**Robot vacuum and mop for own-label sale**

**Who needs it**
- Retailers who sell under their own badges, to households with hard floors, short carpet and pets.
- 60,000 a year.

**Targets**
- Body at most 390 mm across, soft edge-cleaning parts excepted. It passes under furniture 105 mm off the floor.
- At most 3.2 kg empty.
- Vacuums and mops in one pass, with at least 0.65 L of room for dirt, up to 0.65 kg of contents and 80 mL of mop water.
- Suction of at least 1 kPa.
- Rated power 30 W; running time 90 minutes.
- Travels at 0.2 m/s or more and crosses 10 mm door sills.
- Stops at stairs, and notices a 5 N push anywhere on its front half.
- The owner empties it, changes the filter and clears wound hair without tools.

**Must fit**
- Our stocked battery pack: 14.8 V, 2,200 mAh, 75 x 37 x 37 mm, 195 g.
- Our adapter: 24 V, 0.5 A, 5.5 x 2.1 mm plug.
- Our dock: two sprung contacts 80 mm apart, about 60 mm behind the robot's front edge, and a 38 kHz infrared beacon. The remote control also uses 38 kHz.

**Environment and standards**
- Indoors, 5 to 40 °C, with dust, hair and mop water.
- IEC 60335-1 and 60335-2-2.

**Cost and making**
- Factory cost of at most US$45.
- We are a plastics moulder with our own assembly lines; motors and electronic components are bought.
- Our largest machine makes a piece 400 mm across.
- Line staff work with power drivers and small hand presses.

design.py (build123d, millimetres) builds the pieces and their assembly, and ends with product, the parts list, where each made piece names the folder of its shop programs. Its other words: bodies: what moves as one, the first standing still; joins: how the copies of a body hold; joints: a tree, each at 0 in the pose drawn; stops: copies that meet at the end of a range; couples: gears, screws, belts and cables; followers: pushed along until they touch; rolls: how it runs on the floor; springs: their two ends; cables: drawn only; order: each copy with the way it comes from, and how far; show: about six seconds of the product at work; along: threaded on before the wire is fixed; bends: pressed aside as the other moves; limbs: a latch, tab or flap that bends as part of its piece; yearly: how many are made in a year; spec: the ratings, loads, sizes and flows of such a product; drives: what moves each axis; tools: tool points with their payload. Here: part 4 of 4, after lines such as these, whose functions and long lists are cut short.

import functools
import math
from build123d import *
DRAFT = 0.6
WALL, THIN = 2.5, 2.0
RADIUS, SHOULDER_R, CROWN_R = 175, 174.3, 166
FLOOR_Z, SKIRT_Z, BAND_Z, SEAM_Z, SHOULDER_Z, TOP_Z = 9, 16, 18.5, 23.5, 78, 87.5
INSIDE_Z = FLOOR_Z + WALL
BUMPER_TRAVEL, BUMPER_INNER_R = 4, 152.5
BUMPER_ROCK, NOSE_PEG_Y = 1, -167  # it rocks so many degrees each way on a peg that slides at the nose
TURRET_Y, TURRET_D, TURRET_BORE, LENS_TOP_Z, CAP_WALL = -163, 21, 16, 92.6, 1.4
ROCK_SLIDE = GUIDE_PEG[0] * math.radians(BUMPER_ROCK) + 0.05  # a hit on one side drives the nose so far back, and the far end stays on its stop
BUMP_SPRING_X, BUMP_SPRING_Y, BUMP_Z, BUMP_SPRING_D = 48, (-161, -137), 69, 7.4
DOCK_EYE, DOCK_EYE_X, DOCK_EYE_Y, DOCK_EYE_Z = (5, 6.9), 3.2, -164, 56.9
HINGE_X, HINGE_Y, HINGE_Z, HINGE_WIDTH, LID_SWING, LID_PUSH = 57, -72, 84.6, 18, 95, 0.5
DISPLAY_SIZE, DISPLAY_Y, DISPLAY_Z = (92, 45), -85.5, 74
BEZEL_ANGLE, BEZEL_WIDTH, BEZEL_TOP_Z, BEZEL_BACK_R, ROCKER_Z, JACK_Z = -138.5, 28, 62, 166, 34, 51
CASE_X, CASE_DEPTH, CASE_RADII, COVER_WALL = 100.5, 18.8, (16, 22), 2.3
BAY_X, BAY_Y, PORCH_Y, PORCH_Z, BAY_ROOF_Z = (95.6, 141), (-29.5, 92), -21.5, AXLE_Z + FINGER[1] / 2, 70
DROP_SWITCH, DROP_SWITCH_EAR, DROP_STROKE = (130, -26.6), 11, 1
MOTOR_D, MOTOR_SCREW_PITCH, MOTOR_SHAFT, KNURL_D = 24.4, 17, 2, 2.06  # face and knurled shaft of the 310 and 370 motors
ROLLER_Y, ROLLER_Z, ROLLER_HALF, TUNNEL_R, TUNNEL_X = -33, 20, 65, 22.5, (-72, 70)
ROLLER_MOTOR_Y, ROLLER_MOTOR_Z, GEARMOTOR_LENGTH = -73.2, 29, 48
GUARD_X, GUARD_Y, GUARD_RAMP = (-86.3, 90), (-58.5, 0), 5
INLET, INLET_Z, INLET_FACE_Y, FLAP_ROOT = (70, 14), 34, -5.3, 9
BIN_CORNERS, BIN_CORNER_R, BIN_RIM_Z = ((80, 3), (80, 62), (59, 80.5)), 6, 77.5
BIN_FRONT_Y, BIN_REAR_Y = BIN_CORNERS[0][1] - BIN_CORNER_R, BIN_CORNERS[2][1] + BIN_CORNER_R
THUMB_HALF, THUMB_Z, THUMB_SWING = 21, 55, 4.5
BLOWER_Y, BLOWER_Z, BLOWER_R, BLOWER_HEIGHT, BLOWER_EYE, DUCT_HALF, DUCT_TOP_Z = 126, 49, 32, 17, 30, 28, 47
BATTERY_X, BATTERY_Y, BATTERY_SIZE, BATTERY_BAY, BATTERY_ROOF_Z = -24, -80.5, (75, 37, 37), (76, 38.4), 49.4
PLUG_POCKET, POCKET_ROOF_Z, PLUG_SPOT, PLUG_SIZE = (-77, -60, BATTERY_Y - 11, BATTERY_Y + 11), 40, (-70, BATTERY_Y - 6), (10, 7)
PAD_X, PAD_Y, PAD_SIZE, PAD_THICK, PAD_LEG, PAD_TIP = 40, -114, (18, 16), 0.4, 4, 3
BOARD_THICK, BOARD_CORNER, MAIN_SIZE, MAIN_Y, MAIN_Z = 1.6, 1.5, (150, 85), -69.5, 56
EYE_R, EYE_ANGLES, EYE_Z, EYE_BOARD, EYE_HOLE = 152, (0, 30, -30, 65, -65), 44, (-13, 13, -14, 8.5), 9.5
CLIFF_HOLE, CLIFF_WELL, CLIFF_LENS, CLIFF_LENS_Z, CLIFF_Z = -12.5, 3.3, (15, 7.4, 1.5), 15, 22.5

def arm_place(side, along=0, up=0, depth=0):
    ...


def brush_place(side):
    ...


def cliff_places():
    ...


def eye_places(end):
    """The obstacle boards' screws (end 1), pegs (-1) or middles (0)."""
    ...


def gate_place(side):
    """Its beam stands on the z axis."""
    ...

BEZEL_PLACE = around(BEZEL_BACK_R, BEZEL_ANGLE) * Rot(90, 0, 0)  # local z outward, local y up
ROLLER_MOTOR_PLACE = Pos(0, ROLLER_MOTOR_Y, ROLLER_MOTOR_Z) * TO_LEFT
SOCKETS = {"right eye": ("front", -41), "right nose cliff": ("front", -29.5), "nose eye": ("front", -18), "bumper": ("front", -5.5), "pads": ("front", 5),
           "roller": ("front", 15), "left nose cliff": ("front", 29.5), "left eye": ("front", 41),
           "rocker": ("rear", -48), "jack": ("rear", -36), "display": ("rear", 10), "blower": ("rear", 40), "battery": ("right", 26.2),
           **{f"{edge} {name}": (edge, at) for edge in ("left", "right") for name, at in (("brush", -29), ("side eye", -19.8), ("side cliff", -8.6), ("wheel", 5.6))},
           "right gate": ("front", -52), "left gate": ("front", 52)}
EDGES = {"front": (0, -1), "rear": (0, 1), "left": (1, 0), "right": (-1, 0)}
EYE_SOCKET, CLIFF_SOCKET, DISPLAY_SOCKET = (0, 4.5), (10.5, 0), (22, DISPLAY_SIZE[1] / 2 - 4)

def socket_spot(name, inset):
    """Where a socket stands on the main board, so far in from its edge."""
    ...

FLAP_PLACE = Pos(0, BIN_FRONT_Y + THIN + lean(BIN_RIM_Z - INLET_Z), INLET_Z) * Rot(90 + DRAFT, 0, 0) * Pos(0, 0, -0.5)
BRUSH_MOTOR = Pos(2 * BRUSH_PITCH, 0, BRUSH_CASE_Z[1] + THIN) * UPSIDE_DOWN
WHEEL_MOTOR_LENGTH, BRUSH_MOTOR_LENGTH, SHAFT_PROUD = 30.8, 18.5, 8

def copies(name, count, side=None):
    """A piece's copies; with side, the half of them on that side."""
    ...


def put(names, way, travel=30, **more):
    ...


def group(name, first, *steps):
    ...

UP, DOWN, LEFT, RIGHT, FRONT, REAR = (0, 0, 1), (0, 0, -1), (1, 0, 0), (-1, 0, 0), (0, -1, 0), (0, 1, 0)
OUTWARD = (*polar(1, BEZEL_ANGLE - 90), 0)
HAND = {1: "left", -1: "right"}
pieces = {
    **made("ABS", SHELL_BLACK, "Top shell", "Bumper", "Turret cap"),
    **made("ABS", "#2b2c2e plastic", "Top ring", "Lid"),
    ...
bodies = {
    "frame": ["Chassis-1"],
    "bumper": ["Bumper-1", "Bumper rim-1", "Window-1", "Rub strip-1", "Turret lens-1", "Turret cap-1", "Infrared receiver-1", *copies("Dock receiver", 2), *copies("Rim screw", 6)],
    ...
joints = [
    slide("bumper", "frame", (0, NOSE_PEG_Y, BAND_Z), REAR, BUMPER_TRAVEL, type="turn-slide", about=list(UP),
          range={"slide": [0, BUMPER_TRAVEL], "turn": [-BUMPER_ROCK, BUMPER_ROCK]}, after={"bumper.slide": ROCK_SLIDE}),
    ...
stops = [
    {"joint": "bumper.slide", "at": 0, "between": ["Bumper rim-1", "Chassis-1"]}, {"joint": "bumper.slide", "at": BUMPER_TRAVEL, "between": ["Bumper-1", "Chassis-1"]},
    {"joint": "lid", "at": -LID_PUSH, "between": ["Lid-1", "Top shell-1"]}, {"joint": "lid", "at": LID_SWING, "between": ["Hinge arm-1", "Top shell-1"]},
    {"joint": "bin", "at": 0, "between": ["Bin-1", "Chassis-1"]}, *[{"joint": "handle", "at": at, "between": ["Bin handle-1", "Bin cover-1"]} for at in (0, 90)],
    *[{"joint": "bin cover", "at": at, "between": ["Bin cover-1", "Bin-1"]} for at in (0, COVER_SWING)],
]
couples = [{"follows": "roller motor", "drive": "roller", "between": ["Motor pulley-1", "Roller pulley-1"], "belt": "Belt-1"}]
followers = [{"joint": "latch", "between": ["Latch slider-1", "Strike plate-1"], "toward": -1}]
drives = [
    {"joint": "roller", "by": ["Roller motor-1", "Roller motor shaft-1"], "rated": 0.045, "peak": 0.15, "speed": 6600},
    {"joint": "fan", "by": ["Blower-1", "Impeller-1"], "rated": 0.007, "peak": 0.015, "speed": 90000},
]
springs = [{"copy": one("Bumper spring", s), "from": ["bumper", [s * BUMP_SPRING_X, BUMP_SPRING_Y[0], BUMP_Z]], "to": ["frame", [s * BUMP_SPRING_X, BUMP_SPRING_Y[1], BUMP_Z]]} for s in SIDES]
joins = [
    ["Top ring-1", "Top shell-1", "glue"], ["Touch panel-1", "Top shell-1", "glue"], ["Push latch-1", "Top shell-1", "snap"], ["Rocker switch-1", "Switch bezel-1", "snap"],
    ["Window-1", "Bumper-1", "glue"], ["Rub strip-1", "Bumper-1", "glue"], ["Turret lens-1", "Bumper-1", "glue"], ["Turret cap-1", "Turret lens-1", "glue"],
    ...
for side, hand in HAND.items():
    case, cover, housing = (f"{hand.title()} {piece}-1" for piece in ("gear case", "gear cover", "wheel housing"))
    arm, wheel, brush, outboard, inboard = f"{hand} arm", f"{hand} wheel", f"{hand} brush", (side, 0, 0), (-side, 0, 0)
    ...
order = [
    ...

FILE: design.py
    group("cleaning head", "Roller housing-1", put(["Bearing outer ring-1", "Bearing inner ring-1"], LEFT), put(["Roller motor-1", "Roller motor shaft-1"], RIGHT),
          put(copies("Roller motor screw", 2), LEFT), put(["Motor pulley-1", "Roller pulley-1"], LEFT),
          {"put": ["Belt-1"], "in_place": "wound"},  # an endless belt, slipped over the flanges before the motor is slid tight
          put("Inlet gasket-1", REAR)),
    group("roller set", "Roller core-1", put([*copies("Roller blade", 2), *copies("Bristle strip", 2)], LEFT, 135), put("Drive cap-1", LEFT), put("Idle cap-1", RIGHT), put("Idle block-1", RIGHT)),
    group("guard", "Roller guard-1", put("Floor lip-1", DOWN)),
    group("duct", "Blower duct-1", put("Outlet gasket-1", FRONT), put("Blower gasket-1", UP), put("Duct seal-1", DOWN)),
    group("blower set", ["Blower-1", "Impeller-1"], put(copies("Grommet", 3), UP), put(copies("Blower spacer", 3), UP), put("Exhaust foam-1", LEFT)),
    group("bezel", "Switch bezel-1", put(["Rocker switch-1", "Charging jack-1"], OUTWARD), put("Jack nut-1", [-v for v in OUTWARD])),
    group("display", "Display board-1", put("Touch spring-1", UP)),  # comes whole from the board's maker
    group("top", "Top shell-1", put(copies("Optical gate", 2), DOWN), put(copies("Gate screw", 2), DOWN), put("@display", DOWN), put(copies("Display screw", 2), DOWN),
          put(["Push latch-1", "Latch slider-1"], UP), put("Top ring-1", UP)),
    group("lid set", "Lid-1", put([*copies("Hinge arm", 2), "Strike plate-1"], DOWN), put("Hinge pin-1", LEFT, 22), put("Hinge pin-2", RIGHT, 22)),
    group("turret", "Turret lens-1", put("Infrared receiver-1", DOWN), put("Turret cap-1", UP)),
    group("bumper set", "Bumper-1", put("Window-1", FRONT, 60), put("Rub strip-1", FRONT, 60), put("@turret", UP), put([*copies("Dock receiver", 2), *copies("Bumper spring", 2)], REAR)),
    group("filter", "Filter frame-1", put("Prefilter-1", REAR), put("HEPA filter-1", REAR), put("Filter seal-1", REAR)),
    group("bin lid", "Bin cover-1", put("Bin handle-1", UP), put("Handle pin-1", LEFT, 15), put("Handle pin-2", RIGHT, 15), put("Bin seal-1", DOWN)),
    group("bin set", "Bin-1", {"put": ["Inlet flap-1"], "path": [[0, 5, 0], [0, 0, 60]]}, put("@filter", (0, math.sin(math.radians(DRAFT)), 1), 70), put("@bin lid", UP),
          put("Cover pin-1", LEFT, 20), put("Cover pin-2", RIGHT, 20)),
    group("cloth", "Mop cloth-1", put(copies("Loop tape", 4), UP)),  # bought whole
    group("mop", "Mop carrier-1", put("Tank lid-1", UP), put("Filler plug-1", UP), put([*copies("Wick", 4), *copies("Hook tape", 4)], DOWN), put("@cloth", DOWN)),
    {"put": ["Chassis-1"]},
    put([*copies("Charging pad", 2), *copies("Cliff lens", 4), "Battery foam-1", "Caster bush-1"], DOWN, 50),
    put("Battery socket-1", UP, 45), put(copies("Cliff board", 4), UP, 60), put(copies("Cliff screw", 4), UP, 60),
    put("@caster set", DOWN, 45), put("Caster clip-1", RIGHT, 10),
    put("@left brush drive", UP, 70), put("@right brush drive", UP, 70), put(copies("Brush case screw", 4), UP, 50),
    put("@cleaning head", UP, 70), put(copies("Tunnel screw", 4), UP, 60),
    put("@left drive", UP, 80), put("@right drive", UP, 80), put("@left housing", UP, 70), put("@right housing", UP, 70),
    put(copies("Housing screw", 6), UP, 60), put(copies("Wheel spring", 2), UP),
    put("@duct", UP, 70), put(copies("Duct screw", 2), UP, 60), put("@blower set", UP), put(copies("Blower screw", 3), UP, 40),
    put("@bezel", UP, 60), put(copies("Obstacle board", 5), UP, 40), put(copies("Eye hood", 5), UP, 40), put(copies("Obstacle screw", 5), UP, 40),
    put("Main board-1", UP), put(copies("Board screw", 4), UP),
    put("@top", UP, 80), put(copies("Shell screw", 6), DOWN, 80),
    put("@bin set", UP, 80), put("@lid set", UP), put("Touch panel-1", UP),
    put("@bumper set", FRONT, 60), put("Bumper rim-1", DOWN), put(copies("Rim screw", 6), DOWN),
    put("Battery plug-1", DOWN, 45), put("Battery-1", DOWN, 50), put("Battery door-1", DOWN), put(copies("Door screw", 2), DOWN),
    {"put": ["@roller set"], "path": [[-4.3, 0, 0], [0, 0, -45]]},
    {"put": ["@guard"], "turn": {"at": [GUARD_X[1], 0, FLOOR_Z], "axis": list(FRONT), "angle": 7}, "path": [[-3.2, 0, 0], [0, 0, -30]]},
    put("@left side brush", DOWN), put("@right side brush", DOWN),
    put("@mop", DOWN),
]


def cores(d, colours, start, out, pitch, *way, to, spread, heading, body="frame"):
    """Cores side by side, pin 1 first, from a row of pins by way of some points to their terminals, which lie a spread apart."""
    path, asides = [Vector(point) for point in (start, *way, to)], [Vector(pitch)]
    for before, after in zip(path, path[2:]):
        aside = (after - before).cross(Vector(UP)).normalized() * (d + 0.1)
        asides.append(aside if aside.dot(asides[-1]) > 0 else -aside)
    if asides[-1].dot(Vector(spread)) < 0:  # half a twist brings pin 1 to pin 1
        asides[-1] = asides[-1].cross((path[-1] - path[-3]).normalized())
    asides.append(Vector(spread))
    found = []
    for k, colour in enumerate(colours.split()):
        first, *between, last = ([round(v, 1) for v in point + aside * (k - colours.count(" ") / 2)] for point, aside in zip(path, asides))
        found.append({"d": d, "finish": f"{colour} plastic", "through": [["frame", first, list(out)], *[["frame", point] for point in between], [body, last, list(heading)]]})
    return found


def lead(d, colours, socket, *way, shift=0, **end):
    """Cores from a socket of the main board. Their crimped plugs aren't drawn"""
    (x, y), out = socket_spot(socket, 5), Vector(EDGES[SOCKETS[socket][0]])
    start = (x + shift * abs(out.Y), MAIN_Y + y + shift * abs(out.X), MAIN_Z + BOARD_THICK + 2.4)
    return cores(d, colours, start, out, Vector(UP).cross(out) * POWER_PITCH.get(socket, SOCKET_PITCH), *way, **end)


def terminals(place, spot, z, spread):
    """The middle of a row of terminals on a placed piece, and their spread."""
    middle = (place * Pos(*spot, z)).position
    return {"to": middle, "spread": (place * Pos(*spot, z) * Pos(*spread)).position - middle}


# Rails. Pack: 14.8 V 2.2 Ah. Normal cleaning takes 1.25 A (wheels 0.3, side brushes 0.1, roller 0.25, blower 0.55, logic 0.05), so 90% of the pack lasts 95 minutes;
# the rated 30 W is full suction on carpet, 2 A; with every motor stalled it is 6 A. It runs in 0.75 mm2 wire from the 8.5 A socket in its bay by "battery" (10 A)
# through the 6.3 A fuse and "rocker" (10 A) to the switched rail; the rocker cuts every drive.
# Charge: 24 V 0.5 A from "jack" or "pads", through two diodes and a CN3765 step-down charger, which holds 0.5 A and 16.7 V by itself, to the pack; the controller reads the pads.
# Logic: 3.3 V 0.3 A, stepped down from the switched rail, the pads or the jack, each behind a diode.
# Wheel motors (1.1 A stall): a DRV8870 bridge each, which also brakes; their Hall encoders and the drop switches go to timer and plain inputs; all by "wheel".
# Side brushes (0.4 A) and roller (2 A, on a 3 A socket): a low-side MOSFET with diode and shunt each, by "brush" and "roller". The 12 V motors run at 80% duty at most.
# Blower (1 A): its own driver; switched rail, speed command and pulse by "blower".
# Obstacle ("eye") and cliff boards: steady 3.3 V for the receiver, pulsed 3.3 V for the diode, and an analogue input each, read lit and dark.
# Optical gates ("gate"), and the 38 kHz receivers of turret and dock ("bumper"): 3.3 V and plain inputs.
# Display board: 3.3 V, clock, data, latch and the touch key, by "display".
PAIR, SENSOR, ECHO, SOCKET_PITCH = "red black", "red yellow black", "red orange yellow black", 2
POWER_PITCH = {"battery": 3.96, "rocker": 3.96, "roller": 2.5}
BUMPER_LOOP = (-6, -124, 62), (-20, -134, 66), (-34, -128, 70), (-30, -118, 71), (-10, -120, 71), (14, -122, 70), (30, -130, 68), (26, -143, 66)
EYE_PINS, CLIFF_PINS = (EYE_SOCKET, EYE_Z + BOARD_THICK + 1, (-SOCKET_PITCH, 0)), (CLIFF_SOCKET, CLIFF_Z + BOARD_THICK + 1, (0, -1))
cables = [
    *lead(1.7, "black white red", "battery", (-85, -46, 60), (-91, -60, 54.5), (-89, -77, 53), (-78, -85.5, 53), to=(*PLUG_SPOT, POCKET_ROOF_Z + THIN + 4), spread=(3, 0, 0), heading=DOWN),
    # The pack's own lead is long enough for the pack to come out before it is unplugged
    *cores(1.7, "black white red", (*PLUG_SPOT, POCKET_ROOF_Z + THIN - 11), DOWN, (3, 0, 0), (-71, -87, 21), (-71, -84, 15), (-71, -77, 15), (-71, -74, 21), (-70, -74, 28),
           to=(BATTERY_X - BATTERY_SIZE[0] / 2 + 0.3, BATTERY_Y + 6, 36), spread=(0, -2, 0), heading=(0.9, 0, 0.4)),
    *lead(1.7, "red red", "rocker", (-56, -19, 62), (-80, -17, 73), (-102, -12, 76.5), (-113.5, 12, 76.5), (-114, 40, 76.5), (-113.5, 68, 76.5), (-104, 95, 74), (-86, 101, 58), (-86, 100, 41),
          **terminals(BEZEL_PLACE, (0, ROCKER_Z), -15, (-7, 0)), heading=OUTWARD),
    *lead(1.2, PAIR, "jack", (-44, -14, 65), (-76, -13, 76), (-99, -7, 77), (-109.2, 12, 77), (-109.7, 40, 77), (-109.2, 68, 77), (-98, 92, 76), (-89, 102, 64),
          **terminals(BEZEL_PLACE, (0, JACK_Z), -13, (3, 0)), heading=OUTWARD),
    *lead(1.2, "red black blue yellow", "blower", (52, -18, 62), (78, -15, 73), (101, -10, 76.5), (111.5, 12, 76.5), (112.4, 40, 76.5), (111.5, 68, 76.5), (92, 97, 75), (45, 120, 72),
          to=(14.9, BLOWER_Y, BLOWER_Z + BLOWER_HEIGHT + 6), spread=(0, -1.3, 0), heading=RIGHT),
    # A loop lets the top shell be lifted clear before the display is unplugged
    *lead(0.8, "red black blue green white yellow", "display", (5, -21, 64), (-12, -20, 71), (-32, -28, 73), (-34, -46, 72), (-16, -52, 71), (-1, -38, 72), (15, -35, 73), (22, -50, 72.5),
          to=(DISPLAY_SOCKET[0], DISPLAY_Y + DISPLAY_SOCKET[1], DISPLAY_Z - 1.5), spread=(1, 0, 0), heading=FRONT),
    *lead(1.3, PAIR, "roller", (16, -118, 58.5), (17, -122.5, 51), (19, -115, 44), (20.3, -94, 44), **terminals(ROLLER_MOTOR_PLACE, (0, 1.2), TUNNEL_X[1] - GEARMOTOR_LENGTH - 1.7, (-18, 0)), heading=DOWN),
    # A loop lets the bumper lie 100 ahead of the robot with its lead plugged in; the dock receivers take their supply on from the turret
    *lead(0.9, SENSOR, "bumper", *BUMPER_LOOP, (12, -155, 69), shift=-2, to=(0, TURRET_Y, TOP_Z - 5.5), spread=(2, 0, 0), heading=UP, body="bumper"),
    *lead(0.9, ECHO, "nose eye", (-16, -128, 58), (-5, -143, 58), **terminals(eye_places(0)[0], *EYE_PINS), heading=DOWN),
]

for k, (side, hand) in enumerate(HAND.items()):
    at = lambda x, y, z: (side * x, y, z)
    cables += [
        *lead(1.2, PAIR.split()[1 - k], "pads", (5 + side * 5, -124, 52), at(24, -124, 42), at(32, -116, 26), shift=side,
              to=at(PAD_X - PAD_SIZE[0] / 2 + 2, PAD_Y, INSIDE_Z + PAD_THICK), spread=REAR, heading=DOWN),
        *lead(0.9, ECHO, f"{hand} eye", at(44, -128, 58), at(57, -136, 60), at(70, -131, 57), **terminals(eye_places(0)[1 + k], *EYE_PINS), heading=DOWN),
        *lead(0.9, ECHO, f"{hand} side eye", at(95, -85, 66), at(120, -66, 68), **terminals(eye_places(0)[3 + k], *EYE_PINS), heading=DOWN),
        *lead(0.9, ECHO, f"{hand} nose cliff", at(31, -128, 55), at(42, -138, 44), **terminals(cliff_places()[2 + k], *CLIFF_PINS), heading=DOWN),
        *lead(0.9, ECHO, f"{hand} side cliff", at(92, -72, 63), at(112, -50, 64), at(140, -42, 52), **terminals(cliff_places()[k], *CLIFF_PINS), heading=DOWN),
        # The gates' loops let the top shell be lifted clear
        *lead(0.9, SENSOR, f"{hand} gate", at(56, -114, 66), at(72, -106, 72), at(76, -86, 75), at(88, -62, 75), at(108, -56, 74), at(120, -70, 73), at(112, -84, 71),
              **terminals(gate_place(side), (3 * side, 6.5), BUMP_Z, (0, 1)), heading=at(-0.7, -0.7, 0)),
        *lead(0.9, ("blue", "green")[k], "bumper", *[(x, y, z - 1.2 * (k + 1)) for x, y, z in BUMPER_LOOP], (8 + 4 * side, -152, 61), shift=2 + 2 * k,
              to=(side * DOCK_EYE_X, DOCK_EYE_Y + 3, DOCK_EYE_Z - 2), spread=LEFT, heading=FRONT, body="bumper"),
        *[{"d": 0.9, "finish": f"{colour} plastic", "through": [["bumper", [x, TURRET_Y + side, TOP_Z - 5.5], list(DOWN)], ["bumper", [x + side * 3, -156, 66]],
                                                                ["bumper", [x * 0.7 + side * DOCK_EYE_X, DOCK_EYE_Y + 3, DOCK_EYE_Z + 1], list(FRONT)]]} for colour, x in (("red", -2), ("black", 2))],
        *lead(1.2, PAIR, f"{hand} brush", at(90, -95, 60), at(104, -80, 62), **terminals(brush_place(side) * BRUSH_MOTOR, (0, 0), -BRUSH_MOTOR_LENGTH - 3, (18 * side, 0)), heading=at(0.6, 0.2, -0.8)),
        *lead(1, "red black orange blue green grey", f"{hand} wheel", at(92, -60, 59), at(115, -39, 58), at(142, -30, 60), at(155, -15, 59), shift=-side,
              **terminals(arm_place(side), (0, MOTOR_D / 2 - 1.4), CASE_DEPTH + WHEEL_MOTOR_LENGTH + 2, (-1.1, 0)), heading=DOWN, body=f"{hand} arm"),
        *lead(0.9, "grey white", f"{hand} wheel", at(92, -53, 59), at(112, -34, 57), shift=5 * side, to=at(*DROP_SWITCH, PORCH_Z + THIN + 9.5), spread=(10, 0, 0), heading=DOWN),
    ]

product = {
    "name": "Robot vacuum and mop",
    "yearly": 60000,
    "pieces": pieces, "bodies": bodies, "joins": joins, "joints": joints, "stops": stops, "couples": couples, "followers": followers,
    "limbs": [{"name": "flap", "of": "Inlet flap-1", "box": [[-INLET[0], -INLET[1], -1], [INLET[0], FLAP_ROOT, 1]], "at": list((FLAP_PLACE * Pos(0, FLAP_ROOT)).position), "axis": list(LEFT), "range": [0, 70]},
              {"name": "bin latch", "of": "Bin cover-1", "box": [[-THUMB_HALF - 1, BIN_FRONT_Y - 8, THUMB_Z - 1], [THUMB_HALF + 1, BIN_FRONT_Y, BIN_RIM_Z - THIN]],
               "at": [0, BIN_FRONT_Y - 2, BIN_RIM_Z - THIN], "axis": list(RIGHT), "range": [0, THUMB_SWING]}],
    "bends": [[tuft, strip] for tuft in copies("Tuft", 6) for strip in copies("Bristle strip", 2)],
    "drives": drives, "springs": springs, "cables": cables, "order": order,
    "rolls": {"along": list(FRONT), "wheels": [["left wheel", "Tyre-1"], ["right wheel", "Tyre-2"], ["caster roller", "Caster roller-1"]]},
    "tools": [{"on": "Bin-1", "at": [0, 42, 40], "payload_kg": 0.65}],
    "show": [
        {"move": {"flap": 70, "fan": 720}, "seconds": 0.3},
        {"move": {"roll": 300, "left brush": -1080, "right brush": 1080, "roller": 2160, "fan": 3600}, "seconds": 2.5, "steady": True},
        {"move": {"bumper.slide": ROCK_SLIDE, "bumper.turn": BUMPER_ROCK}, "seconds": 0.2},
        {"move": {"bumper.slide": BUMPER_TRAVEL, "bumper.turn": 0}, "seconds": 0.2},
        {"move": {"roll": 220, "bumper.slide": 0, "caster": 180, "left brush": -1440, "right brush": 1440, "roller": 2880, "fan": 5040}, "seconds": 1},
        {"move": {"flap": 0, "lid": LID_SWING}, "seconds": 1},
        {"move": {"handle": 90}, "seconds": 0.5},
        {"move": {"bin": 80}, "seconds": 0.8},
        {"move": {"bin latch": THUMB_SWING, "handle": 0}, "seconds": 0.3},
        {"move": {"bin cover": 60}, "seconds": 0.5},
    ],
    "spec": {"grams": 2800, "size": [2 * RADIUS, None, None], "volts": 14.8, "watts": 30, "run_hours": 1.5,
             "flows": [{"of": "air", "in": [0, ROLLER_Y + 14, FLOOR_Z], "out": [0, BLOWER_Y, DUCT_TOP_Z - 5], "open": {"flap": 70}}]},
}
